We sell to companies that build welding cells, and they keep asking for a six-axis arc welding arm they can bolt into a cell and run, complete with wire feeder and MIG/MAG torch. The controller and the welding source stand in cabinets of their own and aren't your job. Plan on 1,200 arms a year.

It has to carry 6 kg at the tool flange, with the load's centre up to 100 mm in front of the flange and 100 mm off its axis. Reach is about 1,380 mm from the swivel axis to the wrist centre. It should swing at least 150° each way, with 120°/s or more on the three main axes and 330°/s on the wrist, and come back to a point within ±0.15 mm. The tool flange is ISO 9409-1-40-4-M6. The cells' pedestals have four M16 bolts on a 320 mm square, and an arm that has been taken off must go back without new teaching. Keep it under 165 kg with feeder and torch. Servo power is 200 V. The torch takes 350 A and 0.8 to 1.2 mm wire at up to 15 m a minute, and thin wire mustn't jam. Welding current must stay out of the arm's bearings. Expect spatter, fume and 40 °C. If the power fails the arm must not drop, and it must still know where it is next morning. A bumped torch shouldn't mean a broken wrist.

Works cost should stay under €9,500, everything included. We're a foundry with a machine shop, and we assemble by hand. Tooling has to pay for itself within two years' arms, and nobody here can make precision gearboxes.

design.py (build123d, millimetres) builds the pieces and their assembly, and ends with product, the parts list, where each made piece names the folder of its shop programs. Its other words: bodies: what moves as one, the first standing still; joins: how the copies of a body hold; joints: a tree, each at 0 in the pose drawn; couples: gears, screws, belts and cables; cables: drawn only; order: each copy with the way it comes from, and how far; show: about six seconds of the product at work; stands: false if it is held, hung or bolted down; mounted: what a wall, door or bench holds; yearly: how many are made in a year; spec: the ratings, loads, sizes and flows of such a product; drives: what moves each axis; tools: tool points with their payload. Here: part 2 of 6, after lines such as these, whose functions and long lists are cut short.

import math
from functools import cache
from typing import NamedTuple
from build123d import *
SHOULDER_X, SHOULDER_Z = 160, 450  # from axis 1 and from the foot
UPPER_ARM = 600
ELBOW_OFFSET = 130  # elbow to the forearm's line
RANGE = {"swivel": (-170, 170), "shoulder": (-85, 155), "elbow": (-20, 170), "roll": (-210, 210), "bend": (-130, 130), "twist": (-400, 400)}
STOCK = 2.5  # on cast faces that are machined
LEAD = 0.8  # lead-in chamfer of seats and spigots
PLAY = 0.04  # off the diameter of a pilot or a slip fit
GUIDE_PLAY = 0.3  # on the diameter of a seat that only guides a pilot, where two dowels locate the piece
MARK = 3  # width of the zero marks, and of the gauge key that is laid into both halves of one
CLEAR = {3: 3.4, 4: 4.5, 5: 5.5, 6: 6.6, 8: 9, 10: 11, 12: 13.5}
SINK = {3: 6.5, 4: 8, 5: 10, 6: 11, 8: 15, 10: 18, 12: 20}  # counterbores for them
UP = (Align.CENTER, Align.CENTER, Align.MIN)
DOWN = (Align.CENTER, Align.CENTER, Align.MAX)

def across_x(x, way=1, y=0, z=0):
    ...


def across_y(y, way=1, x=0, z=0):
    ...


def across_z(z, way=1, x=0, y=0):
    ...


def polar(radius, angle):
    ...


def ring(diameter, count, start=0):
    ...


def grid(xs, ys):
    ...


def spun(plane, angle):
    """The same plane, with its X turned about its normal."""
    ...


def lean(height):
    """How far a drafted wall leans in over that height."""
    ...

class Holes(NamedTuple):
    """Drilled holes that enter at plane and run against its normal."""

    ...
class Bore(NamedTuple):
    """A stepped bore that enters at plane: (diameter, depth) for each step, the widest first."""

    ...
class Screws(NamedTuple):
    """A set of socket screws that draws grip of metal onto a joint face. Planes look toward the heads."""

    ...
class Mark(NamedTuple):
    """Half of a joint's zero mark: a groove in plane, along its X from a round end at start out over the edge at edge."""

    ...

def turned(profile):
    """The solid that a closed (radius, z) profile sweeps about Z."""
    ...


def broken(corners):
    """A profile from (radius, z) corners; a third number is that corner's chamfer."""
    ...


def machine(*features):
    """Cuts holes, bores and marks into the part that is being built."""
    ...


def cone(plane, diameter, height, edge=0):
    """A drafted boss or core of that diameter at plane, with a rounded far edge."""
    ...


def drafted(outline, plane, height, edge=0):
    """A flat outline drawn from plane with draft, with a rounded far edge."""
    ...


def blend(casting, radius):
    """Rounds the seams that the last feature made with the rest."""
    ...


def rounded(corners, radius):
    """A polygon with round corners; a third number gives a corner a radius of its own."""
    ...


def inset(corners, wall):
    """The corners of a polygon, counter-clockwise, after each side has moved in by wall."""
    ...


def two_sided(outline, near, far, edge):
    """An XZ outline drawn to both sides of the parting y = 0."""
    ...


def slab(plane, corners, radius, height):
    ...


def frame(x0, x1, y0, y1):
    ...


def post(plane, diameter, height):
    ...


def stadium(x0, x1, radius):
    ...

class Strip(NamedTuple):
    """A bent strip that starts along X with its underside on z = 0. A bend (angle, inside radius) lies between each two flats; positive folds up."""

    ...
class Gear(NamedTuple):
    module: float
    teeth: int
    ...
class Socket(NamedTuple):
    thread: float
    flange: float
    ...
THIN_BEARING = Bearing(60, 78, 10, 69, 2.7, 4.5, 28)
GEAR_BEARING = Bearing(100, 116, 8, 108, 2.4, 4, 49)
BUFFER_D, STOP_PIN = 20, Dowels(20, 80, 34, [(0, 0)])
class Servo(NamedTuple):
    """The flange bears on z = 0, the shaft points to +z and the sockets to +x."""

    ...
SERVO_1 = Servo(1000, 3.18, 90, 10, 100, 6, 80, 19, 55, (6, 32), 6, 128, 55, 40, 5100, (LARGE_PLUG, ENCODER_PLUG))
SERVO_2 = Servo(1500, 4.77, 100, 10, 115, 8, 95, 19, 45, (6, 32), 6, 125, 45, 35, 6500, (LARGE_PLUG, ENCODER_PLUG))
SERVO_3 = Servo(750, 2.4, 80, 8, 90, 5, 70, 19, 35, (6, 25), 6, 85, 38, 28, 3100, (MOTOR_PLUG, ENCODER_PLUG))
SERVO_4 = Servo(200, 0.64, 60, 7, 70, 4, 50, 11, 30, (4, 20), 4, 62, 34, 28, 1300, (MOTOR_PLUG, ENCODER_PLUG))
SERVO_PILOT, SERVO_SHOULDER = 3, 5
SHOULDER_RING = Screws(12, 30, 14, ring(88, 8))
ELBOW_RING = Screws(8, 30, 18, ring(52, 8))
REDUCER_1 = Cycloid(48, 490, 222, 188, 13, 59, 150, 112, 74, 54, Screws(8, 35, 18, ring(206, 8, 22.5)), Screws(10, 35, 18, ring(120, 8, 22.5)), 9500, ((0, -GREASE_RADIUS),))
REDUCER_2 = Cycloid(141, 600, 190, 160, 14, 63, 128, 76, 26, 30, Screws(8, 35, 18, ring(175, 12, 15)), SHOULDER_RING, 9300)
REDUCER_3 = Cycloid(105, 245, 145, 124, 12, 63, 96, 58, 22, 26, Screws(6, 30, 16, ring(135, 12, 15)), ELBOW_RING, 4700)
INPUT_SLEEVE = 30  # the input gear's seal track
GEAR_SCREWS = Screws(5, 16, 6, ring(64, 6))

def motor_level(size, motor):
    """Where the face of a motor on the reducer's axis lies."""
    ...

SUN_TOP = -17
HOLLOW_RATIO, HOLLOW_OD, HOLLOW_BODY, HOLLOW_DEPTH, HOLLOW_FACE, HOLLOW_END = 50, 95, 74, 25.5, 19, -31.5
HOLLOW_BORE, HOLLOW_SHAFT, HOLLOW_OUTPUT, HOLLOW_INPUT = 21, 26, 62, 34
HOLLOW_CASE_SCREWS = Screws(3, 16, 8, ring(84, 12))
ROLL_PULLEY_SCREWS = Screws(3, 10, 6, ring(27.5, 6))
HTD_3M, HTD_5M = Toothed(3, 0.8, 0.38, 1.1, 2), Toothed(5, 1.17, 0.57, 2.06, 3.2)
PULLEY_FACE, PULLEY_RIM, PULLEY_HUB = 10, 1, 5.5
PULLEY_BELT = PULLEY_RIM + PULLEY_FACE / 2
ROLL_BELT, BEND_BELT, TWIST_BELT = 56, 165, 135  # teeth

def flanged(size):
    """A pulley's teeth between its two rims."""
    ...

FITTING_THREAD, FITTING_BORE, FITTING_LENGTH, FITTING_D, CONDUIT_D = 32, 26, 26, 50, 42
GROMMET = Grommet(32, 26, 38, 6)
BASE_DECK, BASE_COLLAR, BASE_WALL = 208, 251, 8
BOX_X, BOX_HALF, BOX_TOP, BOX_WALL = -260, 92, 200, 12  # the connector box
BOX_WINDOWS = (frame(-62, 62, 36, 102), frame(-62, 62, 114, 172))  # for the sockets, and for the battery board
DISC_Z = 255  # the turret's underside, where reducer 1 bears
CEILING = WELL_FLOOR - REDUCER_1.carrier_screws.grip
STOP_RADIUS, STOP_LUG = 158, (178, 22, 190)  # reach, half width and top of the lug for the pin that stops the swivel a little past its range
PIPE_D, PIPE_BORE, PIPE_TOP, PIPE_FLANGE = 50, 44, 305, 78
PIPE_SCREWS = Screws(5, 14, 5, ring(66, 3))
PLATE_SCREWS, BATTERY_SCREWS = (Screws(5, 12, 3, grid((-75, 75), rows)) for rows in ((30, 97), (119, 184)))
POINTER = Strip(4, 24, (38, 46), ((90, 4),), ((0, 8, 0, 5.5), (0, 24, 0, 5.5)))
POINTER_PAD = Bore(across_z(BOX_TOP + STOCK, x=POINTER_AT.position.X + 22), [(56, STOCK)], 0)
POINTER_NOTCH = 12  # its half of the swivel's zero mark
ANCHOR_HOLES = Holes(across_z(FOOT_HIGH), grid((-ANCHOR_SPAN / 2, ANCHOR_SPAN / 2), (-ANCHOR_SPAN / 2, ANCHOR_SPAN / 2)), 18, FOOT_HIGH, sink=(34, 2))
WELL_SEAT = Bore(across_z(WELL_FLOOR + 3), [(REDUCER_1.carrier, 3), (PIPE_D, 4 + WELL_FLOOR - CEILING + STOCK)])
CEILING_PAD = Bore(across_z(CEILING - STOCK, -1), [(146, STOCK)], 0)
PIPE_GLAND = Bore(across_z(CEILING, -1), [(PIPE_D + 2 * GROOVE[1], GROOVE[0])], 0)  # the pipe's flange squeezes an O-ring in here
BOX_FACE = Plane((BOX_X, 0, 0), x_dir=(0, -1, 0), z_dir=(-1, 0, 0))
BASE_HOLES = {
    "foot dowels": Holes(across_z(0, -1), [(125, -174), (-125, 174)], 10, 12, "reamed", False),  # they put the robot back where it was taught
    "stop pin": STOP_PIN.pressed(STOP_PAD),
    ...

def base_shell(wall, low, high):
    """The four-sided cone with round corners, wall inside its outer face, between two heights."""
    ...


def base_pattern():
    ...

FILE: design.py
@cache
def base_core(prints=0):
    with BuildPart() as core:
        add(base_shell(BASE_WALL, -STOCK - prints, CEILING - STOCK))
        add(slab(across_x(BOX_X + BOX_WALL), frame(BASE_WALL - BOX_HALF, BOX_HALF - BASE_WALL, 14, BOX_TOP - BASE_WALL), 8, 135))
        add([slab(across_x(BOX_X - 12 - prints), window, 10, BOX_WALL + 20 + prints) for window in BOX_WINDOWS])
    return core.part


def make_base():
    with BuildPart() as base:
        add(base_pattern())
        add(base_core(), mode=Mode.SUBTRACT)
        split(bisect_by=Plane.XY, keep=Keep.TOP)
        split(bisect_by=BOX_FACE, keep=Keep.BOTTOM)
        machine(WELL_SEAT, CEILING_PAD, PIPE_GLAND, POINTER_PAD, ANCHOR_HOLES, *BASE_HOLES.values())
    return base.part


PIPE_LENGTH = PIPE_TOP - CEILING
PIPE_PROFILE = [(PIPE_BORE / 2, -PIPE_SCREWS.grip, 1), (PIPE_FLANGE / 2, -PIPE_SCREWS.grip, 0.5), (PIPE_FLANGE / 2, 0, 0.5), (PIPE_D / 2 - PLAY / 2, 0), (PIPE_D / 2 - PLAY / 2, PIPE_LENGTH, 1), (PIPE_BORE / 2, PIPE_LENGTH, 1)]
PIPE_HOLES = PIPE_SCREWS.clear(across_z(0, -1))


def make_cable_pipe():
    with BuildPart() as pipe:
        add(turned(broken(PIPE_PROFILE)))
        machine(PIPE_HOLES)
    return pipe.part


# The connector plate carries the sockets of both machine cables. The cover above it comes off with the battery board on its inside
PLATE_OUTLINE, BATTERY_OUTLINE, PLATE_RADIUS = frame(-85, 85, 20, 107.5), frame(-85, 85, 108.5, 194), 5
POWER_SOCKET = Socket(48, 60, 22, 26, 55, ((0, 1, 3.6), (15, 6, 3.6), (34, 24, 1.6)))  # the large contacts are for motors 1 and 2 and the earth
SIGNAL_SOCKET = Socket(36, 48, 22, 26, 42, ((0, 1, 1), (8, 6, 1), (16, 12, 1), (24, 18, 1)))
BASE_SOCKETS = {POWER_SOCKET: (-28, 72), SIGNAL_SOCKET: (33, 76)}
EARTH_STUD = Screws(5, 12, PLATE_SCREWS.grip, ((30, 44),))  # the plate is zinc plated, and the toothed washer bites it
BOARD_SIZE, BOARD_THICK, BOARD_Z, STANDOFF = (104, 48), 1.6, 143, 8
BOARD_HOLES, BOARD_HOLE, BOARD_OUTLET = grid((-47, 47), (-19, 19)), 3.2, (-35, -12)
CELLS, HOLDER_FEET, HOLDER_FOOT = grid((-12,), (9.2, -9.2)), ((2.75, 6), (49.25, -6)), 2.6  # two AA holders, from their plus pins
PLATE_HOLES = [*[(*spot, CLEAR[5]) for spot in (*PLATE_SCREWS.spots, *EARTH_STUD.spots)], *[(*spot, size.thread + 0.5) for size, spot in BASE_SOCKETS.items()]]
BATTERY_HOLES = [*[(*spot, CLEAR[5]) for spot in BATTERY_SCREWS.spots], *[(x, BOARD_Z + y, CLEAR[3]) for x, y in BOARD_HOLES]]
BOARD_AT = BOX_FACE.location * Pos(0, BOARD_Z, -STANDOFF) * Rot(0, 180, 0)


def flat_plate(corners, radius, thickness, holes):
    with BuildPart() as plate:
        with BuildSketch():
            add(rounded(corners, radius))
            for x, y, d in holes:
                with Locations((x, y)):
                    Circle(d / 2, mode=Mode.SUBTRACT)
        extrude(amount=thickness)
    return plate.part


def make_connector_plate():
    return flat_plate(PLATE_OUTLINE, PLATE_RADIUS, PLATE_SCREWS.grip, PLATE_HOLES)


def make_battery_cover():
    return flat_plate(BATTERY_OUTLINE, PLATE_RADIUS, BATTERY_SCREWS.grip, BATTERY_HOLES)


def make_battery_board():
    half_x, half_y = BOARD_SIZE[0] / 2, BOARD_SIZE[1] / 2
    feet = [(x + along, y + across, HOLDER_FOOT) for x, y in CELLS for along, across in HOLDER_FEET]
    return flat_plate(frame(-half_x, half_x, -half_y, half_y), 0, BOARD_THICK, [*[(x, y, BOARD_HOLE) for x, y in BOARD_HOLES], *feet])


def make_zero_pointer():
    tip = POINTER.flats[1]
    with BuildPart() as pointer:
        add(POINTER.solid())
        add(slab(POINTER.planes()[1], frame(tip - POINTER_NOTCH, tip, -MARK / 2, MARK / 2), 0, POINTER.thickness), mode=Mode.SUBTRACT)
    return pointer.part


# ---------------------------------------------------------------- Turret (frame TURRET)
DISC_D, DISC_RIM, DISC_CONE = 239, 282, (52, 333)  # rim, its top, and radius and height of the cone's top
UPRIGHT_HALF, TURRET_WALL, HUB_D, HUB_Y = 57, 7, 208, 60
SLOPE_FOOT, SLOPE_ANGLE, SLOPE_LENGTH, SLOPE_WALL = (-76, 348), 50, 262, 11
SLOPE = Plane(Pos(SLOPE_FOOT[0], 0, SLOPE_FOOT[1]) * Rot(0, -SLOPE_ANGLE, 0))  # the leaning back, X up along it
SLOPE_WINDOW = frame(40, 185, -38, 38)
CENTRE_GEAR, SWIVEL_PINION = Gear(2, 90), Gear(2, 36)
MOTOR_1_X, MOTOR_1_Z = -CENTRE_GEAR.radius - SWIVEL_PINION.radius, 330
MOTOR_1_AT = across_z(MOTOR_1_Z, -1, x=MOTOR_1_X).location * Rot(0, 0, -90)
MOTOR_1_PAD = frame(MOTOR_1_X - 85, MOTOR_1_X + SERVO_1.flange / 2 + 0.5, -60, 60)
MOTOR_1_SCREWS, MOTOR_2_SCREWS = SERVO_1.screws(22), SERVO_2.screws(22)
POCKET_HALF, POCKET_FLOOR, CHAMBER_TOP, ROOM_FLOOR = 50, 264, 286, 306
GEAR_BEARING_TOP = CHAMBER_TOP + GEAR_BEARING.width
REDUCER_2_AT = across_y(-HUB_Y, -1, SHOULDER_X, SHOULDER_Z).location
MOTOR_2_Y = -HUB_Y - motor_level(REDUCER_2, SERVO_2)
MOTOR_2_FACE = across_y(MOTOR_2_Y, 1, SHOULDER_X, SHOULDER_Z)
DIAPHRAGM = 22
PORT = (68, 324)  # x and z of the cable ports, one each side
SPARE_PORT, SPARE_PORT_Y, SPARE_THREAD = (-56, 318), -80, 25
STOP_BOSS = 243  # underside of the boss for the swivel's buffer
POCKET_SHELF = (12 - STOP_RADIUS, 2.5)  # x of its edge, and its height: it closes the gear pocket's floor over that buffer's screw
SHORT_BUFFER, LONG_BUFFER = Screws(10, 30, 16, [(0, 0)]), Screws(10, 35, 22, [(0, 0)])
# A stop pin on the upper arm's inner side meets a buffer a little past each end of the shoulder's and the elbow's range
SHOULDER_PIN, ELBOW_PIN, OVERRUN = 108, 85, 2  # from the axis, and degrees past the range


def stop_places(radius, low, high):
    """The two buffers for a pin that sweeps between these angles."""
    past = OVERRUN + math.degrees((STOP_PIN.d + BUFFER_D) / 2 / radius)
    return [polar(radius, low - past), polar(radius, high + past)]


SHOULDER_STOPS = [(SHOULDER_X + x, SHOULDER_Z + z) for x, z in stop_places(SHOULDER_PIN, *(90 - end for end in RANGE["shoulder"][::-1]))]
EYE_X, EYE_Y, EYE_TOP, EYE_BOSS, EYE_GAP = 88, 42, 570, 24, 554  # two bosses for lifting eyes, and the floor between them
EYE_BAR = frame(EYE_X - EYE_BOSS / 2, EYE_X + EYE_BOSS / 2, 525, EYE_TOP + STOCK)  # they are cast as one bar, and the gap is milled
MOTOR_SEAL, PIPE_SEAL = (INPUT_SLEEVE, 47, 7), (PIPE_D, 72, 8)
PIPE_SEAL_TOP = GEAR_BEARING_TOP + 1 + PIPE_SEAL[2]
COVER_SCREWS = Screws(4, 12, 4, grid((40, 116, 192), (-50, 50)))
GREASE_OUT_1 = [across_y(1 - POCKET_HALF, -1, x, z) for x, z in ((-120, 296), (-155, 292))]
GREASE_OUT_2 = across_y(MOTOR_2_Y, 1, SHOULDER_X, SHOULDER_Z + 62)  # each chamber has an outlet, which is opened while it is filled


def motor_seat(face, motor, wall):
    """The motor's pilot, the seat of the lip seal and the way for the input gear."""
    return Bore(face, [(motor.pilot, SERVO_PILOT + 0.5), (MOTOR_SEAL[1], SERVO_SHOULDER + MOTOR_SEAL[2] + 1), (INPUT_SLEEVE + 8, wall + 0.5)])


LEAD_PORT = across_y(UPRIGHT_HALF - 1, 1, *PORT)
TURRET_BORES = {  # seats for the reducers, motors, bearing and seals
    "reducer 1": Bore(across_z(DISC_Z, -1), [(d, z - DISC_Z) for d, z in ((REDUCER_1.body, CHAMBER_TOP), (GEAR_BEARING.outer, GEAR_BEARING_TOP), (GEAR_BEARING.outer - 4, GEAR_BEARING_TOP + 1), (PIPE_SEAL[1], PIPE_SEAL_TOP), (PIPE_D + 8, ROOM_FLOOR + 0.5))]),
    "swivel buffer": Bore(across_z(STOP_BOSS - STOCK - 1, -1, x=-STOP_RADIUS), [(38, STOCK + 1)], 0),
    "motor 1": Bore(across_z(MOTOR_1_Z, x=MOTOR_1_X), [(SERVO_1.pilot, 22)]),
    "reducer 2 face": Bore(Plane(REDUCER_2_AT).offset(STOCK + 0.5), [(HUB_D + 2, STOCK + 0.5)], 0),
    "reducer 2": Bore(Plane(REDUCER_2_AT), [(REDUCER_2.body, REDUCER_2.below + 2)]),
    "conduit port": Bore(across_y(-HUB_Y - 30, -1, *PORT), [(FITTING_D + 4, 30)], 0),
    "shoulder buffer": Bore(across_y(-HUB_Y - STOCK - 0.5, -1), [(30, STOCK + 0.5)], 0, SHOULDER_STOPS),
    "motor 2 face": Bore(MOTOR_2_FACE.offset(STOCK), [(144, STOCK)], 0),
    "motor 2": motor_seat(MOTOR_2_FACE, SERVO_2, DIAPHRAGM),
    "motor lead port": Bore(LEAD_PORT.offset(10), [(GROMMET.collar + 2, 10), (GROMMET.hole, 10 + TURRET_WALL + 2)], 0),
}
TURRET_HOLES = {
    "reducer 1": REDUCER_1.case_screws.tapped(across_z(DISC_Z, -1)),
    "swivel buffer": LONG_BUFFER.tapped(across_z(STOP_BOSS, -1, x=-STOP_RADIUS)),
    "motor 1": MOTOR_1_SCREWS.tapped(across_z(MOTOR_1_Z, x=MOTOR_1_X)),
    "reducer 2": REDUCER_2.case_screws.tapped(Plane(REDUCER_2_AT)),
    "conduit port": Holes(across_y(-HUB_Y, -1), [PORT], FITTING_THREAD, 24, "tapped"),
    "spare port": Holes(across_y(SPARE_PORT_Y, -1), [SPARE_PORT], SPARE_THREAD, 12, "tapped", False),
    "shoulder buffer": SHORT_BUFFER._replace(spots=SHOULDER_STOPS).tapped(across_y(-HUB_Y, -1)),
    "swivel grease outlet": Holes(GREASE_OUT_1[0].offset(1), [(0, 0)], 10, 12, "tapped", sink=(15, 1), fine=1),
    "swivel grease level": Holes(GREASE_OUT_1[1].offset(1), [(0, 0)], 10, 28, "tapped", sink=(15, 1), fine=1),
    "lifting eyes": Holes(across_z(EYE_TOP, x=EYE_X), grid((0,), (-EYE_Y, EYE_Y)), 12, 22, "tapped", False),
    "shoulder grease outlet": Holes(GREASE_OUT_2, [(0, 0)], 10, DIAPHRAGM + 0.5, "tapped", fine=1),
    "motor 2": MOTOR_2_SCREWS.tapped(MOTOR_2_FACE),
    "cover": COVER_SCREWS.tapped(SLOPE),
}
TURRET_MARKS = {  # zero marks: the turret faces forward, and the arm stands upright
    "swivel": Mark(across_z(STOP_BOSS, -1, x=-STOP_RADIUS), -12, -15, 3),
    "shoulder": Mark(Plane(REDUCER_2_AT), REDUCER_2.flange / 2 + 2, HUB_D / 2),
}


def upright_corners():
    """The upright's side, with stock on its back."""
    foot, head = (SLOPE.from_local_coords((s, 0, STOCK + 2)) for s in (0, SLOPE_LENGTH))
    return [(foot.X, 276, 0), (90, 276, 0), (128, 322, 30), (215, 372, 0), (215, 500, 0), (SHOULDER_X, head.Z, 0), (head.X, head.Z, 12), (foot.X, foot.Z, 10)]


@cache
def turret_pattern():
    hub = (SHOULDER_X, SHOULDER_Z)
    with BuildPart() as turret:
        with BuildSketch(Plane.XZ) as disc:
            Polygon((0, DISC_Z - STOCK), (DISC_D / 2, DISC_Z - STOCK), (DISC_D / 2, DISC_RIM), DISC_CONE, (0, DISC_CONE[1]), align=None)
            fillet(disc.vertices().sort_by_distance((DISC_D / 2, DISC_RIM, 0))[0], 4)
        revolve(axis=Axis.Z)
        add(two_sided(rounded(upright_corners(), 0), UPRIGHT_HALF, UPRIGHT_HALF, 4))
        blend(turret, 6)
        add([cone(across_y(0, -1, *hub), HUB_D + 2, HUB_Y + STOCK, 2), cone(across_y(0, 1, *hub), HUB_D + 2, HUB_Y, 3)])
        blend(turret, 2)
        add(two_sided(rounded(frame(MOTOR_1_X - POCKET_HALF, -60, DISC_Z + 0.5, MOTOR_1_Z + STOCK + 1), 5), POCKET_HALF, POCKET_HALF, 3) & slab(across_z(DISC_Z), frame(MOTOR_1_X - POCKET_HALF + 0.5, 0, -POCKET_HALF - 1, POCKET_HALF + 1), 18, 100))
        blend(turret, 2)
        add(post(across_z(STOP_BOSS - STOCK, x=-STOP_RADIUS), 30, POCKET_FLOOR - STOP_BOSS))
        add(cone(across_y(-20, -1, *PORT), FITTING_D + 4, HUB_Y + STOCK - 20, 1.5))
        add([cone(across_y(0, -1, *spot), 31, HUB_Y + STOCK, 1.5) for spot in SHOULDER_STOPS])
        add(cone(across_y(-20, -1, *SPARE_PORT), 39, -SPARE_PORT_Y - 20, 2))
        blend(turret, 3)
        add(two_sided(rounded(EYE_BAR, 3), *[EYE_Y + EYE_BOSS / 2] * 2, 2))
        blend(turret, 3)
        add(cone(across_y(-HUB_Y - STOCK - 1, 1, *hub), REDUCER_2.body - 2 * STOCK, HUB_Y + STOCK + 1 + MOTOR_2_Y - DIAPHRAGM, 6), mode=Mode.SUBTRACT)
        add(cone(across_y(HUB_Y + 1, -1, *hub), HUB_D - 16, HUB_Y + 1 - MOTOR_2_Y - STOCK, 6), mode=Mode.SUBTRACT)
    return turret.part


@cache
def turret_core(prints=0):
    # The cable room and the swivel's gear chamber
    back = [SLOPE.from_local_coords((s, 0, -SLOPE_WALL)) for s in (-1, 215)]
    with BuildPart() as core:
        with BuildPart() as room:
            with BuildSketch(Plane.XZ):
                add(rounded([(back[0].X, ROOM_FLOOR), (108, ROOM_FLOOR), (125, 345), (back[1].X + 30, back[1].Z), *[(p.X, p.Z) for p in back[::-1]]], 8))
                with Locations((SHOULDER_X, SHOULDER_Z)):
                    Circle(HUB_D / 2, mode=Mode.SUBTRACT)
            extrude(amount=UPRIGHT_HALF - TURRET_WALL, both=True)
            add([*[post(across_y(-36, -1, *spot), 26, 20) for spot in SHOULDER_STOPS], post(across_y(-HUB_Y + 14, -1, *PORT), 46, 10)], mode=Mode.SUBTRACT)
            add([post(SLOPE.shift_origin(SLOPE.from_local_coords((x, y, 0))).offset(-18), 14, 20) for x, y in COVER_SCREWS.spots], mode=Mode.SUBTRACT)
        add(slab(SLOPE.offset(-SLOPE_WALL - 2), SLOPE_WINDOW, 12, SLOPE_WALL + 8 + prints))
        gears = REDUCER_1.body / 2 - STOCK
        add(turned([(0, DISC_Z - STOCK - prints), (gears, DISC_Z - STOCK - prints), (gears, CHAMBER_TOP - 2), (GEAR_BEARING.outer / 2 - 5, CHAMBER_TOP - 2), (GEAR_BEARING.outer / 2 - 5, GEAR_BEARING_TOP - 2), (PIPE_D / 2 + 1.5, GEAR_BEARING_TOP - 2), (PIPE_D / 2 + 1.5, ROOM_FLOOR + 1), (0, ROOM_FLOOR + 1)]))
        pilot, pocket, top = SERVO_1.pilot / 2 - STOCK, SWIVEL_PINION.radius + 5, MOTOR_1_Z + STOCK + prints
        add(Pos(MOTOR_1_X, 0) * turned(broken([(0, POCKET_FLOOR), (pocket, POCKET_FLOOR, 3), (pocket, MOTOR_1_Z - 24), (pilot, MOTOR_1_Z - 12), (pilot, top), (0, top)])))
        add(slab(across_z(POCKET_FLOOR), frame(MOTOR_1_X - POCKET_HALF, POCKET_SHELF[0], -POCKET_HALF, POCKET_HALF), 0, POCKET_SHELF[1]), mode=Mode.SUBTRACT)
    return core.part


def make_turret():
    with BuildPart() as turret:
        add(turret_pattern())
        add(turret_core(), mode=Mode.SUBTRACT)
        add(post(across_z(DISC_Z, -1), DISC_D + 8, 10), mode=Mode.SUBTRACT)
        add([slab(SLOPE, SLOPE_PAD, 9, 10), slab(across_z(MOTOR_1_Z), MOTOR_1_PAD, 9, 10)], mode=Mode.SUBTRACT)
        for z, half in ((EYE_TOP, UPRIGHT_HALF), (EYE_GAP, EYE_Y - EYE_BOSS / 2)):
            add(slab(across_z(z, x=EYE_X), frame(-EYE_BOSS, EYE_BOSS, -half, half), 0, 30), mode=Mode.SUBTRACT)
        machine(*TURRET_BORES.values(), *TURRET_HOLES.values(), *TURRET_MARKS.values())
    return turret.part


# The cover on the turret's back lies on z = 0, with X up the slope.
COVER_FLANGE, COVER_HALF, COVER_HIGH, COVER_WALL = frame(16, 226, -56, 56), 44.5, 52, 3.5
COVER_SIDE = [(22, 0), (220, 0), (178, COVER_HIGH), (84, COVER_HIGH)]
SLOPE_PAD = frame(-12, 230, -70, 70)
SKIN_STOCK = 1.5  # on the rims of the cast covers


def hood(side, half, edge):
    """A cover's body on z = 0: its side view, drawn across with draft on both flanks and round edges."""
    x0, high = side[0][0], max(z for _, z in side)
    with BuildPart() as body:
        extrude(Plane.XZ * rounded(side, 0), amount=half + 5, both=True)
        extrude(Plane.YZ.offset(x0 - 50) * rounded([(-half, -1), (half, -1), (half - lean(high + 2), high + 1), (lean(high + 2) - half, high + 1)], 0), amount=500, dir=(1, 0, 0), mode=Mode.INTERSECT)
        floor = body.faces().sort_by(Axis.Z)[0].edges()
        fillet([e for e in body.edges() if e not in floor], edge)
    return body.part


@cache
def turret_cover_casting():
    inside = inset(COVER_SIDE, COVER_WALL)
    with BuildPart() as cover:
        add(drafted(rounded(COVER_FLANGE, 10), across_z(-SKIN_STOCK), COVER_SCREWS.grip + SKIN_STOCK, 1))
        add(hood(COVER_SIDE, COVER_HALF, 7))
        blend(cover, 1.8)
        add(Pos(0, 0, -SKIN_STOCK) * hood([(inside[0][0] - 4, 0), (inside[1][0] + 3, 0), *[(x, z + SKIN_STOCK) for x, z in inside[2:]]], COVER_HALF - COVER_WALL, 4), mode=Mode.SUBTRACT)
    return cover.part


TURRET_COVER_HOLES = COVER_SCREWS.clear(across_z(0))


def make_turret_cover():
    with BuildPart() as cover:
        add(turret_cover_casting())
        split(bisect_by=Plane.XY, keep=Keep.TOP)
        machine(TURRET_COVER_HOLES)
    return cover.part


# Swivel gears
CENTRE_GEAR_Z, CENTRE_GEAR_WIDE = DISC_Z - SUN_TOP - 2, 14
CENTRE_GEAR_PROFILE = [
    (REDUCER_1.bore / 2, 2), (REDUCER_1.sun / 2, 2), (REDUCER_1.sun / 2, 0, 0.5), (CENTRE_GEAR.radius + CENTRE_GEAR.module, 0), (CENTRE_GEAR.radius + CENTRE_GEAR.module, CENTRE_GEAR_WIDE),
    (GEAR_BEARING.bore / 2 + 2, CENTRE_GEAR_WIDE, 0.8), (GEAR_BEARING.bore / 2 + 2, CHAMBER_TOP - CENTRE_GEAR_Z), (GEAR_BEARING.journal, CHAMBER_TOP - CENTRE_GEAR_Z), (GEAR_BEARING.journal, GEAR_BEARING_TOP - CENTRE_GEAR_Z, LEAD),
    (GEAR_BEARING.bore / 2 - 8, GEAR_BEARING_TOP - CENTRE_GEAR_Z, 0.5), (GEAR_BEARING.bore / 2 - 8, 2 + GEAR_SCREWS.grip), (REDUCER_1.bore / 2, 2 + GEAR_SCREWS.grip, 0.5),
]
CENTRE_GEAR_HOLES = GEAR_SCREWS.clear(across_z(2))


def make_centre_gear():
    with BuildPart() as gear:
        add(turned(broken(CENTRE_GEAR_PROFILE)))
        add(CENTRE_GEAR.gaps(-1, CENTRE_GEAR_WIDE + 1), mode=Mode.SUBTRACT)
        machine(CENTRE_GEAR_HOLES)
    return gear.part


class Pinion(NamedTuple):
    """It bears on the motor shaft's shoulder at z = 0. The end screw's washer lies in a recess at the toothed end."""

    gear: Gear
    motor: Servo
    hub: float
    teeth_from: float
    length: float
    washer: tuple

    @property
    def seat(self):
        return self.motor.reach - SERVO_SHOULDER + 1

    @property
    def keyway(self):
        return self.motor.shaft / 2 + 0.45 * self.motor.key[0]

    @property
    def profile(self):
        tip, bore, recess = self.gear.radius + self.gear.module, self.motor.shaft / 2, self.washer[1] / 2 + 2
        return [(bore, 0, 0.5), (self.hub / 2, 0, 0.5), (self.hub / 2, self.teeth_from), (tip, self.teeth_from), (tip, self.length), (recess, self.length, 0.5), (recess, self.seat), (bore, self.seat)]


PINION_1 = Pinion(SWIVEL_PINION, SERVO_1, 34, 39, 56, (6.4, 24, 2))


def pinion(size):
    with BuildPart() as wheel:
        add(turned(broken(size.profile)))
        add(size.gear.gaps(size.teeth_from - 1, size.length + 1), mode=Mode.SUBTRACT)
        add(slab(Plane.XY, frame(0, size.keyway, -size.motor.key[0] / 2, size.motor.key[0] / 2), 0, size.seat), mode=Mode.SUBTRACT)
    return wheel.part


def make_swivel_pinion():
    return pinion(PINION_1)


# ---------------------------------------------------------------- Upper arm (frame ARM)
ARM_OUTER, ARM_INNER = -150, -88  # y of its two faces
ARM_BOSS, ARM_TIP, ARM_SWEEP = 100, 79, 2000  # radii of the outline: shoulder, elbow, and the hollow flanks between
ARM_EDGE, ARM_WALL, ARM_RIB = 25, 7, 6
ARM_STATIONS = (108, 174, 252, 330, 408, 486)  # cross ribs, with a diagonal between each two
CARRIER_Y = -HUB_Y - REDUCER_2.face  # both reducers' output faces
ARM_PILOT = 3.5
CLAMP_STATIONS, CLAMP_SPAN = (ARM_STATIONS[1], ARM_STATIONS[-1]), 66
CLAMP_SCREWS = Screws(6, 12, 2, grid(CLAMP_STATIONS, (-CLAMP_SPAN / 2, CLAMP_SPAN / 2)))
PLUG_SINK = (16, 5)
STOP_PINS = STOP_PIN._replace(spots=[(SHOULDER_PIN, 0), (UPPER_ARM - ELBOW_PIN, 0)])
STOP_PIN_ROOT = across_y(-HUB_Y - 2 - STOP_PIN.length + STOP_PIN.sunk)
STOP_PIN_ROOM = Bore(across_y(ARM_INNER), [(30, ARM_INNER - STOP_PIN_ROOT.origin.Y)], 0, STOP_PINS.spots)  # for the pins to bend in
ARM_MARKS = {  # zero marks: the arm stands upright, and the forearm lies level
    "shoulder": Mark(spun(across_y(ARM_INNER), 90), ARM_BOSS - 5, ARM_BOSS),
    "elbow": Mark(spun(across_y(ARM_INNER, x=UPPER_ARM), -90), ARM_TIP - 5, ARM_TIP),
}
ARM_FACE = across_y(ARM_OUTER, -1)
ARM_SEATS = [Bore(across_y(CARRIER_Y + ARM_PILOT, x=x), [(size.carrier + GUIDE_PLAY, ARM_PILOT)]) for x, size in ((0, REDUCER_2), (UPPER_ARM, REDUCER_3))]
ARM_RINGS = ((0, SHOULDER_RING), (UPPER_ARM, ELBOW_RING))
RING_WASHERS = {12: (13, 24, 2.5), 8: (8.4, 16, 1.6)}  # ISO 7089, 300 HV: with the screws at full torque they press the casting with 200 MPa
ARM_SINKS = [Bore(across_y(ARM_OUTER, -1, x), [(RING_WASHERS[screws.size][1] + 1, CARRIER_Y - ARM_OUTER - screws.grip + RING_WASHERS[screws.size][2])], 0, screws.spots) for x, screws in ARM_RINGS]
ARM_DOWELS, ARM_SLOTS = zip(*[size.dowels.hole_and_slot(across_y(CARRIER_Y, -1, x)) for x, size in ((0, REDUCER_2), (UPPER_ARM, REDUCER_3))])
ARM_HOLES = [Holes(across_y(CARRIER_Y, x=x), screws.spots, CLEAR[screws.size], screws.grip) for x, screws in ARM_RINGS]
GREASE_INLETS = Holes(across_y(CARRIER_Y), [(x, 0) for x, _ in ARM_RINGS], 10, CARRIER_Y - ARM_OUTER - PLUG_SINK[1], "tapped", fine=1)
CLAMP_HOLES = CLAMP_SCREWS.tapped(ARM_FACE)
SWEEP_X = (UPPER_ARM**2 + (ARM_SWEEP + ARM_BOSS) ** 2 - (ARM_SWEEP + ARM_TIP) ** 2) / (2 * UPPER_ARM)
SWEEP_Z = math.sqrt((ARM_SWEEP + ARM_BOSS) ** 2 - SWEEP_X**2)


def arm_half_width(x):
    return SWEEP_Z - math.sqrt(ARM_SWEEP**2 - (x - SWEEP_X) ** 2)


def arm_outline(wall=0):
    """Two bosses and two hollow arcs that touch both."""
    centre = Vector(SWEEP_X, SWEEP_Z)
    low = centre.normalized() * (ARM_BOSS - wall)
    high = Vector(UPPER_ARM, 0) + (centre - Vector(UPPER_ARM, 0)).normalized() * (ARM_TIP - wall)
    waist = arm_half_width(SWEEP_X) - wall
    with BuildSketch() as outline:
        with BuildLine():
            ThreePointArc(low, (wall - ARM_BOSS, 0), (low.X, -low.Y))
            ThreePointArc((low.X, -low.Y), (SWEEP_X, -waist), (high.X, -high.Y))
            ThreePointArc((high.X, -high.Y), (UPPER_ARM + ARM_TIP - wall, 0), high)
            ThreePointArc(high, (SWEEP_X, waist), low)
        make_face()
    return outline.sketch

@cache
def upper_arm_casting():
    inner, depth = across_y(ARM_INNER, -1), ARM_INNER - ARM_OUTER
    room = drafted(arm_outline(ARM_WALL), inner, depth - ARM_WALL, ARM_EDGE - ARM_WALL)
    with BuildPart() as pockets:  # open triangles on the inner side
        for bay, (x0, x1) in enumerate(zip(ARM_STATIONS, ARM_STATIONS[1:])):
            w0, w1 = (arm_half_width(x) - ARM_WALL for x in (x0, x1))
            corners = [(x0, -w0), (x1, -w1), (x1, w1), (x0, w0)]
            for triangle in ((0, 1, 2), (0, 2, 3)) if bay % 2 else ((0, 1, 3), (1, 2, 3)):
                add(drafted(rounded(inset([corners[k] for k in triangle], ARM_RIB / 2), 7), inner, depth - ARM_WALL - 1, 3))
        for x0, x1 in ((35, ARM_STATIONS[0]), (ARM_STATIONS[-1], UPPER_ARM - 30)):  # the bays round the hubs
            add(drafted(rounded(frame(x0 + ARM_RIB / 2, x1 - ARM_RIB / 2, -ARM_BOSS, ARM_BOSS), 7), inner, depth - ARM_WALL - 1, 3))
        for x, size in ((0, REDUCER_2), (UPPER_ARM, REDUCER_3)):
            add(cone(across_y(ARM_OUTER, x=x), size.body + 24, depth + 1), mode=Mode.SUBTRACT)
        add(room, mode=Mode.INTERSECT)
        for x, size in ((0, REDUCER_2), (UPPER_ARM, REDUCER_3)):  # the reducers' cases turn in these
            add(cone(across_y(ARM_INNER, -1, x=x), size.body + 8, ARM_INNER - CARRIER_Y - ARM_PILOT, 2))
        for x, z in CLAMP_SCREWS.spots:
            add(cone(across_y(ARM_OUTER, x=x, z=z), 20, 24, 4), mode=Mode.SUBTRACT)
        for x, _ in STOP_PINS.spots:  # a cored boss for each stop pin, beside the hub
            add(cone(across_y(ARM_OUTER, x=x), 44, depth + 1), mode=Mode.SUBTRACT)
        add(drafted(rounded(frame(ARM_STATIONS[-1], UPPER_ARM - ELBOW_PIN, -17, 17), 0), across_y(ARM_OUTER), depth + 1), mode=Mode.SUBTRACT)
        for x, _ in STOP_PINS.spots:
            add([cone(across_y(ARM_INNER, -1, x), d - 2 * STOCK, deep - STOCK, 2) for d, deep in (STOP_PIN_ROOM.steps[0], (STOP_PIN.d, STOP_PIN_ROOM.steps[0][1] + STOP_PIN.sunk))])
    with BuildPart() as arm:
        add(drafted(arm_outline(), inner, depth, ARM_EDGE))
        add([pockets.part, *[cone(across_y(ARM_OUTER, x=x), *PLUG_SINK) for x, _ in ARM_RINGS]], mode=Mode.SUBTRACT)
    return arm.part


def make_upper_arm():
    with BuildPart() as arm:
        add(upper_arm_casting())
        machine(*ARM_SEATS, *ARM_SINKS, *ARM_HOLES, *ARM_DOWELS, *ARM_SLOTS, GREASE_INLETS, CLAMP_HOLES, STOP_PIN_ROOM, STOP_PINS.pressed(STOP_PIN_ROOT), *ARM_MARKS.values())
    return arm.part


SADDLE_FOOT, SADDLE_SQUEEZE = 16, 0.5  # the bow presses the conduit onto the arm, so that both loops keep their length
CONDUIT_Y = ARM_OUTER - (CONDUIT_D - SADDLE_SQUEEZE) / 2
SADDLE_SIDE = CONDUIT_D / 2 - 4.5 - SADDLE_SQUEEZE
SADDLE = Strip(2, 20, (SADDLE_FOOT, SADDLE_SIDE, SADDLE_SIDE, SADDLE_FOOT), ((90, 2), (-180, CONDUIT_D / 2 + 0.5), (90, 2)), corner=7)
SADDLE_HALF = SADDLE_FOOT + 4 + CONDUIT_D / 2 + 0.5
SADDLE = SADDLE._replace(holes=((0, SADDLE_HALF - CLAMP_SPAN / 2, 0, CLEAR[6]), (3, SADDLE_FOOT - SADDLE_HALF + CLAMP_SPAN / 2, 0, CLEAR[6])))


def make_saddle_clamp():
    return SADDLE.solid()


# ---------------------------------------------------------------- Elbow housing (frame ELBOW)
HOUSING_REAR, HOUSING_FRONT, HOUSING_NOSE = -110, 166, 174  # x of the rear face, the box's front and the forearm's seat
HOUSING_HALF, HOUSING_LOW, HOUSING_TOP, HOUSING_BELLY, HOUSING_WALL = 65, 69, 228, 50, 6.5
LOBE_R, LOBE_NEAR, LOBE_FAR = 85, 42, 50
LOBE_HEEL, LOBE_TOE = (HOUSING_REAR + 1, 58), (146, 80)  # where the lobe's straight flanks begin
ELBOW_HUB_D, CAP_Y, CAP_D, CAP_BORE = 152, 56, 166, 132
NOSE_D, NOSE_BACK, LEDGE = 124, 145, 12
NOSE_PAD = frame(HOLLOW_BODY / 2 + 5, HOUSING_HALF, ELBOW_OFFSET - 20, ELBOW_OFFSET + 20)  # it joins the roll reducer's seat to the far wall, whose riser feeds the seat through it
TOP_WINDOW, REAR_WINDOW = frame(-88, 136, -46, 46), frame(-36, 22, 112, 204)
REAR_FACE = Plane((HOUSING_REAR + 0.5, 0, 0), x_dir=(0, -1, 0), z_dir=(-1, 0, 0))
REAR_OUTLINE, REAR_RADIUS = frame(-34, 48, 100, 216), 6  # the rear plate, on REAR_FACE
REAR_SCREWS = Screws(4, 10, 2, grid((-28, 42), (106, 210)))
REDUCER_3_AT = across_y(-HUB_Y, -1).location
MOTOR_3_Y = -HUB_Y - motor_level(REDUCER_3, SERVO_3)
MOTOR_3_SCREWS, MOTOR_4_SCREWS = SERVO_3.screws(18), SERVO_4.screws(16)
ELBOW_DIAPHRAGM = 18
LOBE_WEB = frame(HOUSING_REAR, HOUSING_FRONT, 0, LOBE_R)  # below the elbow's axis, the hub and the lobe's wall are cast as one
ELBOW_STOPS = stop_places(ELBOW_PIN, *(180 + end for end in RANGE["elbow"]))
GREASE_OUT_3 = across_y(MOTOR_3_Y, z=-48)
ELBOW_PORT = (44, 194)
ELBOW_MARK = Mark(Plane(REDUCER_3_AT), -REDUCER_3.flange / 2, -ELBOW_HUB_D / 2)
SENSOR_PORT, SMALL_SOCKET = across_x(HOUSING_FRONT - 1.5, y=-36, z=205), Socket(20, 26, 20, 18, 24, ((9, 4, 1.3),))
HOLLOW_X = HOUSING_NOSE - 16
HOLLOW_AT = across_x(HOLLOW_X, z=ELBOW_OFFSET).location
TUBE_JOINT = across_x(HOUSING_NOSE, z=ELBOW_OFFSET)
TUBE_SPIGOT = HOLLOW_OD + 1
TUBE_SCREWS = Screws(5, 16, 8, ring(110, 8))
CAP_SCREWS = Screws(4, 14, 6, ring(154, 6))
LID_HIGH = 52
LID_SCREWS = Screws(5, 50, 40, grid((-44, 123), (-52, 52)))
BRACKET_X, BRACKET_THICK = 96, 12  # the plate that carries motor 4
EAR_HIGH, EAR_WASHER = 12, (5.3, 10, 1)  # ISO 7089: the washers bridge the slots in its ears
BRACKET_SCREWS = Screws(5, 22, EAR_HIGH + EAR_WASHER[2], grid((BRACKET_X + BRACKET_THICK / 2,), (-53, 53)))
HOUSING_BORES = {  # seats for the reducers, the motor and its seal
    "reducer 3 face": Bore(Plane(REDUCER_3_AT).offset(STOCK + 3), [(ELBOW_HUB_D + 4, STOCK + 3)], 0),
    "buffer": Bore(across_y(-HUB_Y - STOCK - 3, -1), [(32, STOCK + 3)], 0, ELBOW_STOPS),
    "reducer 3": Bore(Plane(REDUCER_3_AT), [(REDUCER_3.body, REDUCER_3.below + 2)]),
    "conduit port": Bore(across_y(-HOUSING_HALF - 2 - STOCK, -1, *ELBOW_PORT), [(FITTING_D + 6, STOCK + 1)], 0),
    "cap face": Bore(across_y(CAP_Y + 10), [(CAP_D + 3, 10)], 0),
    "motor 3 face": Bore(across_y(MOTOR_3_Y + STOCK), [(112, STOCK)], 0),
    "motor 3": motor_seat(across_y(MOTOR_3_Y), SERVO_3, ELBOW_DIAPHRAGM),
    "sensor socket": Bore(SENSOR_PORT.offset(3), [(28, 3)], 0),
    "reducer 4": Bore(TUBE_JOINT, [(TUBE_SPIGOT, HOUSING_NOSE - HOLLOW_X), (HOLLOW_BODY, HOUSING_NOSE - NOSE_BACK + 0.5)]),
}
ELBOW_PORT_FACE = across_y(-HOUSING_HALF - 1, -1, *ELBOW_PORT)
HOUSING_HOLES = {
    "reducer 3": REDUCER_3.case_screws.tapped(Plane(REDUCER_3_AT)),
    "buffer": SHORT_BUFFER._replace(spots=ELBOW_STOPS).tapped(across_y(-HUB_Y, -1)),
    "grease outlet": Holes(GREASE_OUT_3, [(0, 0)], 10, ELBOW_DIAPHRAGM + 0.5, "tapped", fine=1),
    "conduit port": Holes(ELBOW_PORT_FACE, [(0, 0)], FITTING_THREAD, 12, "tapped"),
    "cap": CAP_SCREWS.tapped(across_y(CAP_Y)),
    "motor 3": MOTOR_3_SCREWS.tapped(across_y(MOTOR_3_Y)),
    "reducer 4": HOLLOW_CASE_SCREWS.tapped(Plane(HOLLOW_AT)),
    "tube": TUBE_SCREWS.tapped(TUBE_JOINT),
    "sensor socket": Holes(SENSOR_PORT, [(0, 0)], SMALL_SOCKET.thread, 5.5, "tapped", fine=1),
    "lid": LID_SCREWS.tapped(across_z(HOUSING_TOP), LEDGE),
    "bracket": BRACKET_SCREWS.tapped(across_z(HOUSING_TOP), LEDGE),
    "rear plate": REAR_SCREWS.tapped(REAR_FACE, 10),
}


def lobe_outline(wall=0):
    """The round lobe about the elbow, with straight flanks that rise into the box."""
    r, ends = LOBE_R - wall, [(LOBE_HEEL[0] + wall, LOBE_HEEL[1]), (LOBE_TOE[0] - 1.2 * wall, LOBE_TOE[1])]
    touch = [polar(r, math.degrees(math.atan2(z, x) + side * math.acos(r / math.hypot(x, z)))) for (x, z), side in zip(ends, (1, -1))]
    with BuildSketch() as outline:
        with BuildLine():
            ThreePointArc(touch[0], (0, -r), touch[1])
            Polyline(touch[1], ends[1], (ends[1][0], ELBOW_OFFSET), (ends[0][0], ELBOW_OFFSET), ends[0], touch[0])
        make_face()
        fillet(outline.vertices().sort_by_distance((*ends[0], 0))[0], 30 - wall)
    return outline.sketch


def housing_trough(wall, rear, front, top):
    """The box with its round belly."""
    half, belly = HOUSING_HALF - wall, HOUSING_BELLY - wall
    return slab(across_x(rear), [(-half, HOUSING_LOW + wall, belly), (half, HOUSING_LOW + wall, belly), (half, top, 5 * bool(wall)), (-half, top, 5 * bool(wall))], 0, front - rear)


@cache
def elbow_housing_form():
    with BuildPart() as housing:
        side = rounded(frame(HOUSING_REAR - 3.5, HOUSING_FRONT + 1, 40, HOUSING_TOP + 40), 12)
        add(two_sided(side, HOUSING_HALF, HOUSING_HALF, 8))
        add(housing_trough(-0.5, HOUSING_REAR - 10, HOUSING_FRONT + 10, HOUSING_TOP + STOCK), mode=Mode.INTERSECT)
        add(two_sided(lobe_outline(), LOBE_NEAR, LOBE_FAR, 7))
        add([cone(across_y(-20, -1), ELBOW_HUB_D + 2, HUB_Y + STOCK - 20, 1.5), *[cone(across_y(-20, -1, *spot), 30, HUB_Y + STOCK - 20, 1.5) for spot in ELBOW_STOPS]])
        add(cone(across_y(30), CAP_D, CAP_Y + STOCK - 30, 1.5))
        add(cone(across_y(-HOUSING_HALF + 2, -1, *ELBOW_PORT), FITTING_D + 4, 3 + STOCK, 1))
        blend(housing, 1.5)
        add(post(across_x(HOUSING_FRONT - 12, z=ELBOW_OFFSET), NOSE_D, HOUSING_NOSE + STOCK - HOUSING_FRONT + 12))
        add(cone(across_y(-HUB_Y - STOCK - 1), REDUCER_3.body - 2 * STOCK, HUB_Y + STOCK + 1 + MOTOR_3_Y - ELBOW_DIAPHRAGM, 5), mode=Mode.SUBTRACT)
    return housing.part


@cache
def elbow_housing_core(prints=0):
    # The room for the roll drive and the wiring
    with BuildPart() as core:
        add(housing_trough(HOUSING_WALL, HOUSING_REAR + 10, HOUSING_FRONT - HOUSING_WALL, HOUSING_TOP - LEDGE))
        extrude(Plane.XZ.offset(HOUSING_WALL - LOBE_FAR) * lobe_outline(HOUSING_WALL + 4), amount=LOBE_NEAR + LOBE_FAR - 2 * HOUSING_WALL, dir=(0, -1, 0))
        add(post(across_y(MOTOR_3_Y + STOCK, -1), ELBOW_HUB_D - 6, 70), mode=Mode.SUBTRACT)  # the wall between motor and reducer
        add(slab(across_y(-LOBE_NEAR), LOBE_WEB, 0, LOBE_NEAR + MOTOR_3_Y + STOCK), mode=Mode.SUBTRACT)
        add([*[post(across_y(-35, -1, *spot), 26, 30) for spot in ELBOW_STOPS], post(across_y(-HOUSING_HALF + 10, -1, *ELBOW_PORT), 44, 10), post(across_y(CAP_Y - 13), CAP_D, 10)], mode=Mode.SUBTRACT)
        add([post(across_x(NOSE_BACK, z=ELBOW_OFFSET), NOSE_D - 14, 30), slab(across_x(NOSE_BACK), NOSE_PAD, 0, 30)], mode=Mode.SUBTRACT)
        add(post(across_y(30), CAP_BORE, CAP_Y + STOCK - 30 + prints))
        add(HOLLOW_AT * turned([(0, NOSE_BACK - HOLLOW_X - 5), (HOLLOW_BODY / 2 - STOCK, NOSE_BACK - HOLLOW_X - 5), (HOLLOW_BODY / 2 - STOCK, STOCK), (TUBE_SPIGOT / 2 - STOCK, STOCK), *[(r, HOUSING_NOSE - HOLLOW_X + STOCK + prints) for r in (TUBE_SPIGOT / 2 - STOCK, 0)]]))
        add(slab(across_z(HOUSING_TOP - LEDGE - 2), TOP_WINDOW, 12, LEDGE + 2 + STOCK + prints))
        add(slab(across_x(HOUSING_REAR - 4 - prints), REAR_WINDOW, 10, 17 + prints))
    return core.part


def make_elbow_housing():
    with BuildPart() as housing:
        add(elbow_housing_form())
        add(elbow_housing_core(), mode=Mode.SUBTRACT)
        split(bisect_by=across_z(HOUSING_TOP), keep=Keep.BOTTOM)
        split(bisect_by=TUBE_JOINT, keep=Keep.BOTTOM)
        split(bisect_by=REAR_FACE, keep=Keep.BOTTOM)
        machine(*HOUSING_BORES.values(), *HOUSING_HOLES.values(), ELBOW_MARK)
    return housing.part


STOP_BUTTON, SERVICE_SOCKET = (12, 136), (12, 175)  # on REAR_FACE
REAR_HOLES = [*[(*spot, CLEAR[4]) for spot in REAR_SCREWS.spots], (*STOP_BUTTON, 22.3), (*SERVICE_SOCKET, SMALL_SOCKET.thread + 0.3)]


def make_rear_plate():
    return flat_plate(REAR_OUTLINE, REAR_RADIUS, REAR_SCREWS.grip, REAR_HOLES)


def make_stop_button():
    """Mushroom button for a 22 mm hole, with its contact block."""
    return turned(broken([(0, -38), (9, -38, 1), (9, -10), (11, -10), (11, 0), (14, 0), (14, 4, 0.6), (11, 4), (11, 7), (15, 7, 0.8), (15, 21, 2.5), (0, 22)]))


def make_sensor_plug():
    """It goes over a small socket, whose flange bears on z = 0."""
    shell = SMALL_SOCKET.thread / 2 - 1
    return turned(broken([(0, 20), (shell, 20), (shell, 6), (shell + 3, 6, 0.6), (shell + 3, 22, 1), (shell, 22), (shell, 36), (6, 44), (0, 44)]))


# The lid lies on z = 0 and carries the feeder.
LID_SIDE = [(-134, 0), (HOUSING_FRONT + 2, 0), (HOUSING_FRONT + 1, 28), (138, LID_HIGH), (-58, LID_HIGH), (-133, 14)]
LID_ROOM = [(-102, 0), (HOUSING_FRONT - 3, 0), (HOUSING_FRONT - 4, 27), (136, LID_HIGH - 2.5), (-57, LID_HIGH - 2.5), (-101, 26)]
LID_EAVE = [(-130, 0), (-106, 0), (-107, 23), (-129, 12)]  # a pocket under the part that overhangs
LID_HALF, LID_WALL, LID_BOSS = HOUSING_HALF - 1, 4, 21
FEEDER_BRACKET_THICK = 6
FEEDER_BRACKET_SCREWS = Screws(6, 16, FEEDER_BRACKET_THICK, grid((8, 118), (-22, 22)))
LID_SINKS = Bore(across_z(LID_HIGH), [(SINK[5], LID_HIGH - LID_SCREWS.grip)], 0, LID_SCREWS.spots)
LID_HOLES = [LID_SCREWS.clear(across_z(0)), FEEDER_BRACKET_SCREWS.tapped(across_z(LID_HIGH))]


@cache
def elbow_lid_casting():
    with BuildPart() as room:
        add(hood(LID_ROOM, LID_HALF - LID_WALL, 4))
        for x, y in LID_SCREWS.spots:
            boss = across_z(LID_HIGH + SKIN_STOCK, -1, x, y).rotated((0, 0, math.copysign(90, y)))
            add(drafted(stadium(0, 20, 8.5), boss, LID_HIGH + SKIN_STOCK + 1), mode=Mode.SUBTRACT)
        for x, y in FEEDER_BRACKET_SCREWS.spots:
            add(cone(across_z(LID_HIGH + SKIN_STOCK, -1, x, y), 15, LID_BOSS, 3), mode=Mode.SUBTRACT)
    with BuildPart() as lid:
        with Locations((0, 0, -SKIN_STOCK)):
            add(hood([(x, z + SKIN_STOCK * bool(z)) for x, z in LID_SIDE], LID_HALF, 6))
            add([room.part, hood(LID_EAVE, LID_HALF - LID_WALL, 3)], mode=Mode.SUBTRACT)
    return lid.part


def make_elbow_lid():
    with BuildPart() as lid:
        add(elbow_lid_casting())
        split(bisect_by=Plane.XY, keep=Keep.TOP)
        machine(LID_SINKS, *LID_HOLES)
    return lid.part


CAP_BODY, CAP_HIGH, CAP_CROWN, CAP_WALL = 143, 108, 34, 3.5  # the dome over motor 3
CAP_HOLES = CAP_SCREWS.clear(across_z(0))


@cache
def motor_cap_casting():
    rim = across_z(-SKIN_STOCK)
    with BuildPart() as cap:
        add(cone(rim, CAP_D, CAP_SCREWS.grip + SKIN_STOCK, 1.5))
        add(cone(rim, CAP_BODY, CAP_HIGH + SKIN_STOCK, CAP_CROWN))
        blend(cap, 2)
        add(cone(rim, CAP_BODY - 2 * CAP_WALL, CAP_HIGH + SKIN_STOCK - CAP_WALL, CAP_CROWN - CAP_WALL), mode=Mode.SUBTRACT)
    return cap.part


def make_motor_cap():
    with BuildPart() as cap:
        add(motor_cap_casting())
        split(bisect_by=Plane.XY, keep=Keep.TOP)
        machine(CAP_HOLES)
    return cap.part


# Roll drive: a toothed belt, which runs dry beside the wiring
MOTOR_4_ANGLE = 82  # of the line of centres, from +Y toward +Z
MOTOR_4_Y, MOTOR_4_RISE = polar(HTD_5M.span(ROLL_BELT), MOTOR_4_ANGLE)
MOTOR_4_AT = across_x(BRACKET_X, y=MOTOR_4_Y, z=ELBOW_OFFSET + MOTOR_4_RISE).location * Rot(0, 0, 90)
END_WASHER, END_SCREW = (4.3, 15, 2), Screws(4, 10, 3, [(0, 0)])  # they hold a keyed hub, which stands 1 past its shaft's end
MOTOR_PULLEY_LENGTH = SERVO_4.reach + 1 - SERVO_SHOULDER
ROLL_BELT_Z = HOLLOW_X + HOLLOW_END - (BRACKET_X + SERVO_4.reach + 1 - PULLEY_BELT)  # the belt's middle, from the face of the reducer's input
ROLL_PULLEY_PILOT, ROLL_PULLEY_TOP, ROLL_PULLEY_RECESS = 3, ROLL_BELT_Z + PULLEY_FACE / 2, 35
ROLL_PULLEY_PROFILE = [
    (HOLLOW_BORE / 2, 0), (HOLLOW_INPUT / 2, 0), (HOLLOW_INPUT / 2, -ROLL_PULLEY_PILOT, 0.5), (HTD_5M.tip, -ROLL_PULLEY_PILOT, 0.5), (HTD_5M.tip, ROLL_PULLEY_TOP),
    (ROLL_PULLEY_RECESS / 2, ROLL_PULLEY_TOP, 0.5), (ROLL_PULLEY_RECESS / 2, ROLL_PULLEY_SCREWS.grip), (HOLLOW_BORE / 2, ROLL_PULLEY_SCREWS.grip, 0.5),
]
ROLL_PULLEY_HOLES = ROLL_PULLEY_SCREWS.clear(across_z(0))
ROLL_PULLEY_GROOVES = Bore(across_z(ROLL_PULLEY_TOP), [(HTD_5M.groove, PULLEY_FACE)], 0, HTD_5M.grooves)


def make_roll_pulley():
    """It has no rims, so that the belt slides on from behind; the motor's pulley guides it."""
    with BuildPart() as pulley:
        add(turned(broken(ROLL_PULLEY_PROFILE)))
        machine(ROLL_PULLEY_HOLES, ROLL_PULLEY_GROOVES)
    return pulley.part


def keyed_bore(shaft, key, length):
    with BuildPart() as bore:
        Cylinder(shaft / 2, length, align=UP)
        add(slab(Plane.XY, frame(0, shaft / 2 + 0.45 * key, -key / 2, key / 2), 0, length))
    return bore.part


def make_roll_motor_pulley():
    with BuildPart() as pulley:
        Cylinder(11, MOTOR_PULLEY_LENGTH, align=UP)
        add(Pos(0, 0, MOTOR_PULLEY_LENGTH - 2 * PULLEY_BELT) * flanged(HTD_5M))
        add(keyed_bore(SERVO_4.shaft, SERVO_4.key[0], MOTOR_PULLEY_LENGTH), mode=Mode.SUBTRACT)
    return pulley.part


# The motor's bracket has the motor's axis for its Z, and hangs by two forked ears from the housing's rim. It slides across the housing to tension the belt.
EAR_SHIM = (6, 12, 0.5)  # DIN 988, under each ear: none, one or two are laid in, to bring the belt's length within the slide's reach
EAR_JOINT = across_z(HOUSING_TOP + EAR_SHIM[2])
EAR, EAR_REACH, EAR_SLIDE = EAR_JOINT.origin.Z - ELBOW_OFFSET - MOTOR_4_RISE, 57, 2.4
BRACKET_OUTLINE = [(-30, -30, 4), (30, -30, 4), (30, EAR, 4.5), *[(side * EAR_REACH - MOTOR_4_Y, EAR + up * EAR_HIGH) for side, up in ((1, 0), (1, 1), (-1, 1), (-1, 0))], (-30, EAR, 4.5)]
BRACKET_BORE = Bore(across_z(0, -1), [(SERVO_4.pilot, BRACKET_THICK + 0.5)], 0.5)
BRACKET_HOLES = MOTOR_4_SCREWS.tapped(across_z(0, -1), BRACKET_THICK)
EAR_FACE, EAR_SLOT = across_y(EAR, x=-MOTOR_4_Y, z=BRACKET_THICK / 2), 6
EAR_SLOTS = [(y + math.copysign(EAR_REACH - abs(y) + EAR_SLOT, y), y - math.copysign(EAR_SLIDE, y)) for _, y in BRACKET_SCREWS.spots]  # from outside to each round end


def make_roll_motor_bracket():
    with BuildPart() as bracket:
        extrude(rounded(BRACKET_OUTLINE, 0), amount=BRACKET_THICK, dir=(0, 0, 1))
        machine(BRACKET_BORE, BRACKET_HOLES)
        for ends in EAR_SLOTS:
            extrude(EAR_FACE * stadium(*sorted(ends), EAR_SLOT / 2), amount=EAR_HIGH, mode=Mode.SUBTRACT)
    return bracket.part


JUNCTION_SIZE, JUNCTION_X = (30, 70, 34), -62  # the plug block where the arm's two trunk cables fan out
JUNCTION_SCREWS = Screws(4, 12, 4, grid((JUNCTION_X,), (-53, 53)))
HOUSING_HOLES["plug block"] = JUNCTION_SCREWS.tapped(across_z(HOUSING_TOP), LEDGE)


def make_plug_block():
    """It hangs from the housing's rim, which is z = 0, by its two ears."""
    long, wide, high = JUNCTION_SIZE
    with BuildPart() as block:
        add(slab(Plane.XY, frame(-7, 7, -58, 58), 3, JUNCTION_SCREWS.grip))
        add(slab(across_z(-high), frame(-long / 2, long / 2, -wide / 2, wide / 2), 3, high + 1))
        with Locations((0, 0, -high)), GridLocations(14, 13, 2, 5):  # keyed plugs
            Box(10, 10, 6, align=DOWN)
        with Locations((long / 2, 0, -high / 2 + 2)), Locations(*[(0, y, z) for y, z in grid((-28, -17, 10), (-8, 8))]):
            Box(6, 10, 13)
        machine(Holes(across_z(JUNCTION_SCREWS.grip), [(0, y) for _, y in JUNCTION_SCREWS.spots], CLEAR[4], JUNCTION_SCREWS.grip))
    return block.part


# ---------------------------------------------------------------- Forearm tube and roll shaft: Z along the forearm, from the housing's nose
TUBE_LENGTH, TUBE_D, TUBE_WAIST, TUBE_COLLAR, TUBE_FLANGE, TUBE_WALL = 174, 107, 103, 119, 122, 6
COLLAR_FROM = 146
ROLL_SEAL = (70, 90, 10)
ROLL_BEARING_Z = TUBE_LENGTH - ROLL_SEAL[2] - 1 - THIN_BEARING.width
FLOAT = 0.5  # behind the outer ring, so that no shoulder loads it: the reducer's own bearing locates the shaft, and this one's C4 clearance takes up the tube's growth
TUBE_NOTCH, TUBE_NOTCH_HIGH, TUBE_NOTCH_FLOOR = 30, 31, 50.3  # scallops for the screws, which a ball-end driver reaches 3 degrees off their axes: cutter, top, and distance from the axis
TUBE_HOLES = TUBE_SCREWS.clear(across_z(0))
TUBE_MARK = Mark(Plane((TUBE_COLLAR / 2, 0, 0), x_dir=(0, 0, 1), z_dir=(1, 0, 0)), TUBE_LENGTH - 10, TUBE_LENGTH, 2.5)  # the roll's zero mark crosses the collar's seam
SPIGOT_LONG, TUBE_LIP = 4, THIN_BEARING.outer - 5
ROLL_SEAL_Z = TUBE_LENGTH - ROLL_SEAL[2] - 0.5
TUBE_ENDS = [
    (TUBE_LIP / 2 + 1, -SPIGOT_LONG), (TUBE_SPIGOT / 2 - PLAY / 2, -SPIGOT_LONG, LEAD), (TUBE_SPIGOT / 2 - PLAY / 2, 0), (TUBE_FLANGE / 2 + 1, 0), (TUBE_FLANGE / 2 + 1, TUBE_LENGTH), (ROLL_SEAL[1] / 2, TUBE_LENGTH, LEAD), (ROLL_SEAL[1] / 2, ROLL_SEAL_Z),
    (THIN_BEARING.seat / 2, ROLL_SEAL_Z, 0.4), (THIN_BEARING.seat / 2, ROLL_BEARING_Z - FLOAT), (TUBE_LIP / 2, ROLL_BEARING_Z - FLOAT), (TUBE_LIP / 2, ROLL_BEARING_Z - 9), (TUBE_LIP / 2 + 1, ROLL_BEARING_Z - 9),
]


@cache
def forearm_tube_form():
    with BuildPart() as tube:
        with BuildSketch(Plane.XZ):
            corners = [(0, -SPIGOT_LONG - STOCK), (TUBE_SPIGOT / 2 + STOCK, -SPIGOT_LONG - STOCK), (TUBE_SPIGOT / 2 + STOCK, -STOCK), (TUBE_FLANGE / 2, -STOCK), (TUBE_FLANGE / 2, TUBE_SCREWS.grip + 0.4), (TUBE_D / 2, TUBE_SCREWS.grip + 1.4, 2)]
            add(rounded([*corners, (TUBE_WAIST / 2, COLLAR_FROM - 20, 30), (TUBE_COLLAR / 2, COLLAR_FROM, 6), (TUBE_COLLAR / 2, TUBE_LENGTH + STOCK), (0, TUBE_LENGTH + STOCK)], 0))
        revolve(axis=Axis.Z)
    return tube.part


@cache
def forearm_tube_core(prints=0):
    low, high, lip = -SPIGOT_LONG - STOCK - prints, TUBE_LENGTH + STOCK + prints, TUBE_LIP / 2 - STOCK
    bore = TUBE_WAIST / 2 - TUBE_WALL
    return turned([(0, low), (bore - 3.5, low), (bore - 3.5, TUBE_NOTCH_HIGH), (bore, TUBE_NOTCH_HIGH + 10), (bore, ROLL_BEARING_Z - 14), (lip, ROLL_BEARING_Z - 6), (lip, high), (0, high)])


def make_forearm_tube():
    with BuildPart() as tube:
        add(forearm_tube_form())
        add(forearm_tube_core(), mode=Mode.SUBTRACT)
        add(turned(broken(TUBE_ENDS)), mode=Mode.INTERSECT)
        machine(TUBE_HOLES, TUBE_MARK)
        with Locations((0, 0, TUBE_SCREWS.grip)), PolarLocations(TUBE_NOTCH_FLOOR + TUBE_NOTCH / 2, len(TUBE_SCREWS.spots)):
            Cylinder(TUBE_NOTCH / 2, TUBE_NOTCH_HIGH - TUBE_SCREWS.grip, align=UP, mode=Mode.SUBTRACT)
    return tube.part


ROLL_SHAFT_Z = HOLLOW_X + HOLLOW_FACE - HOUSING_NOSE
ROLL_SHAFT_D, ROLL_SHAFT_BORE, ROLL_SHAFT_END = 37, 19, 168
LINER_SEAT, LINER_BORE, LINER_TO = 20, 16, ROLL_SHAFT_Z + 16
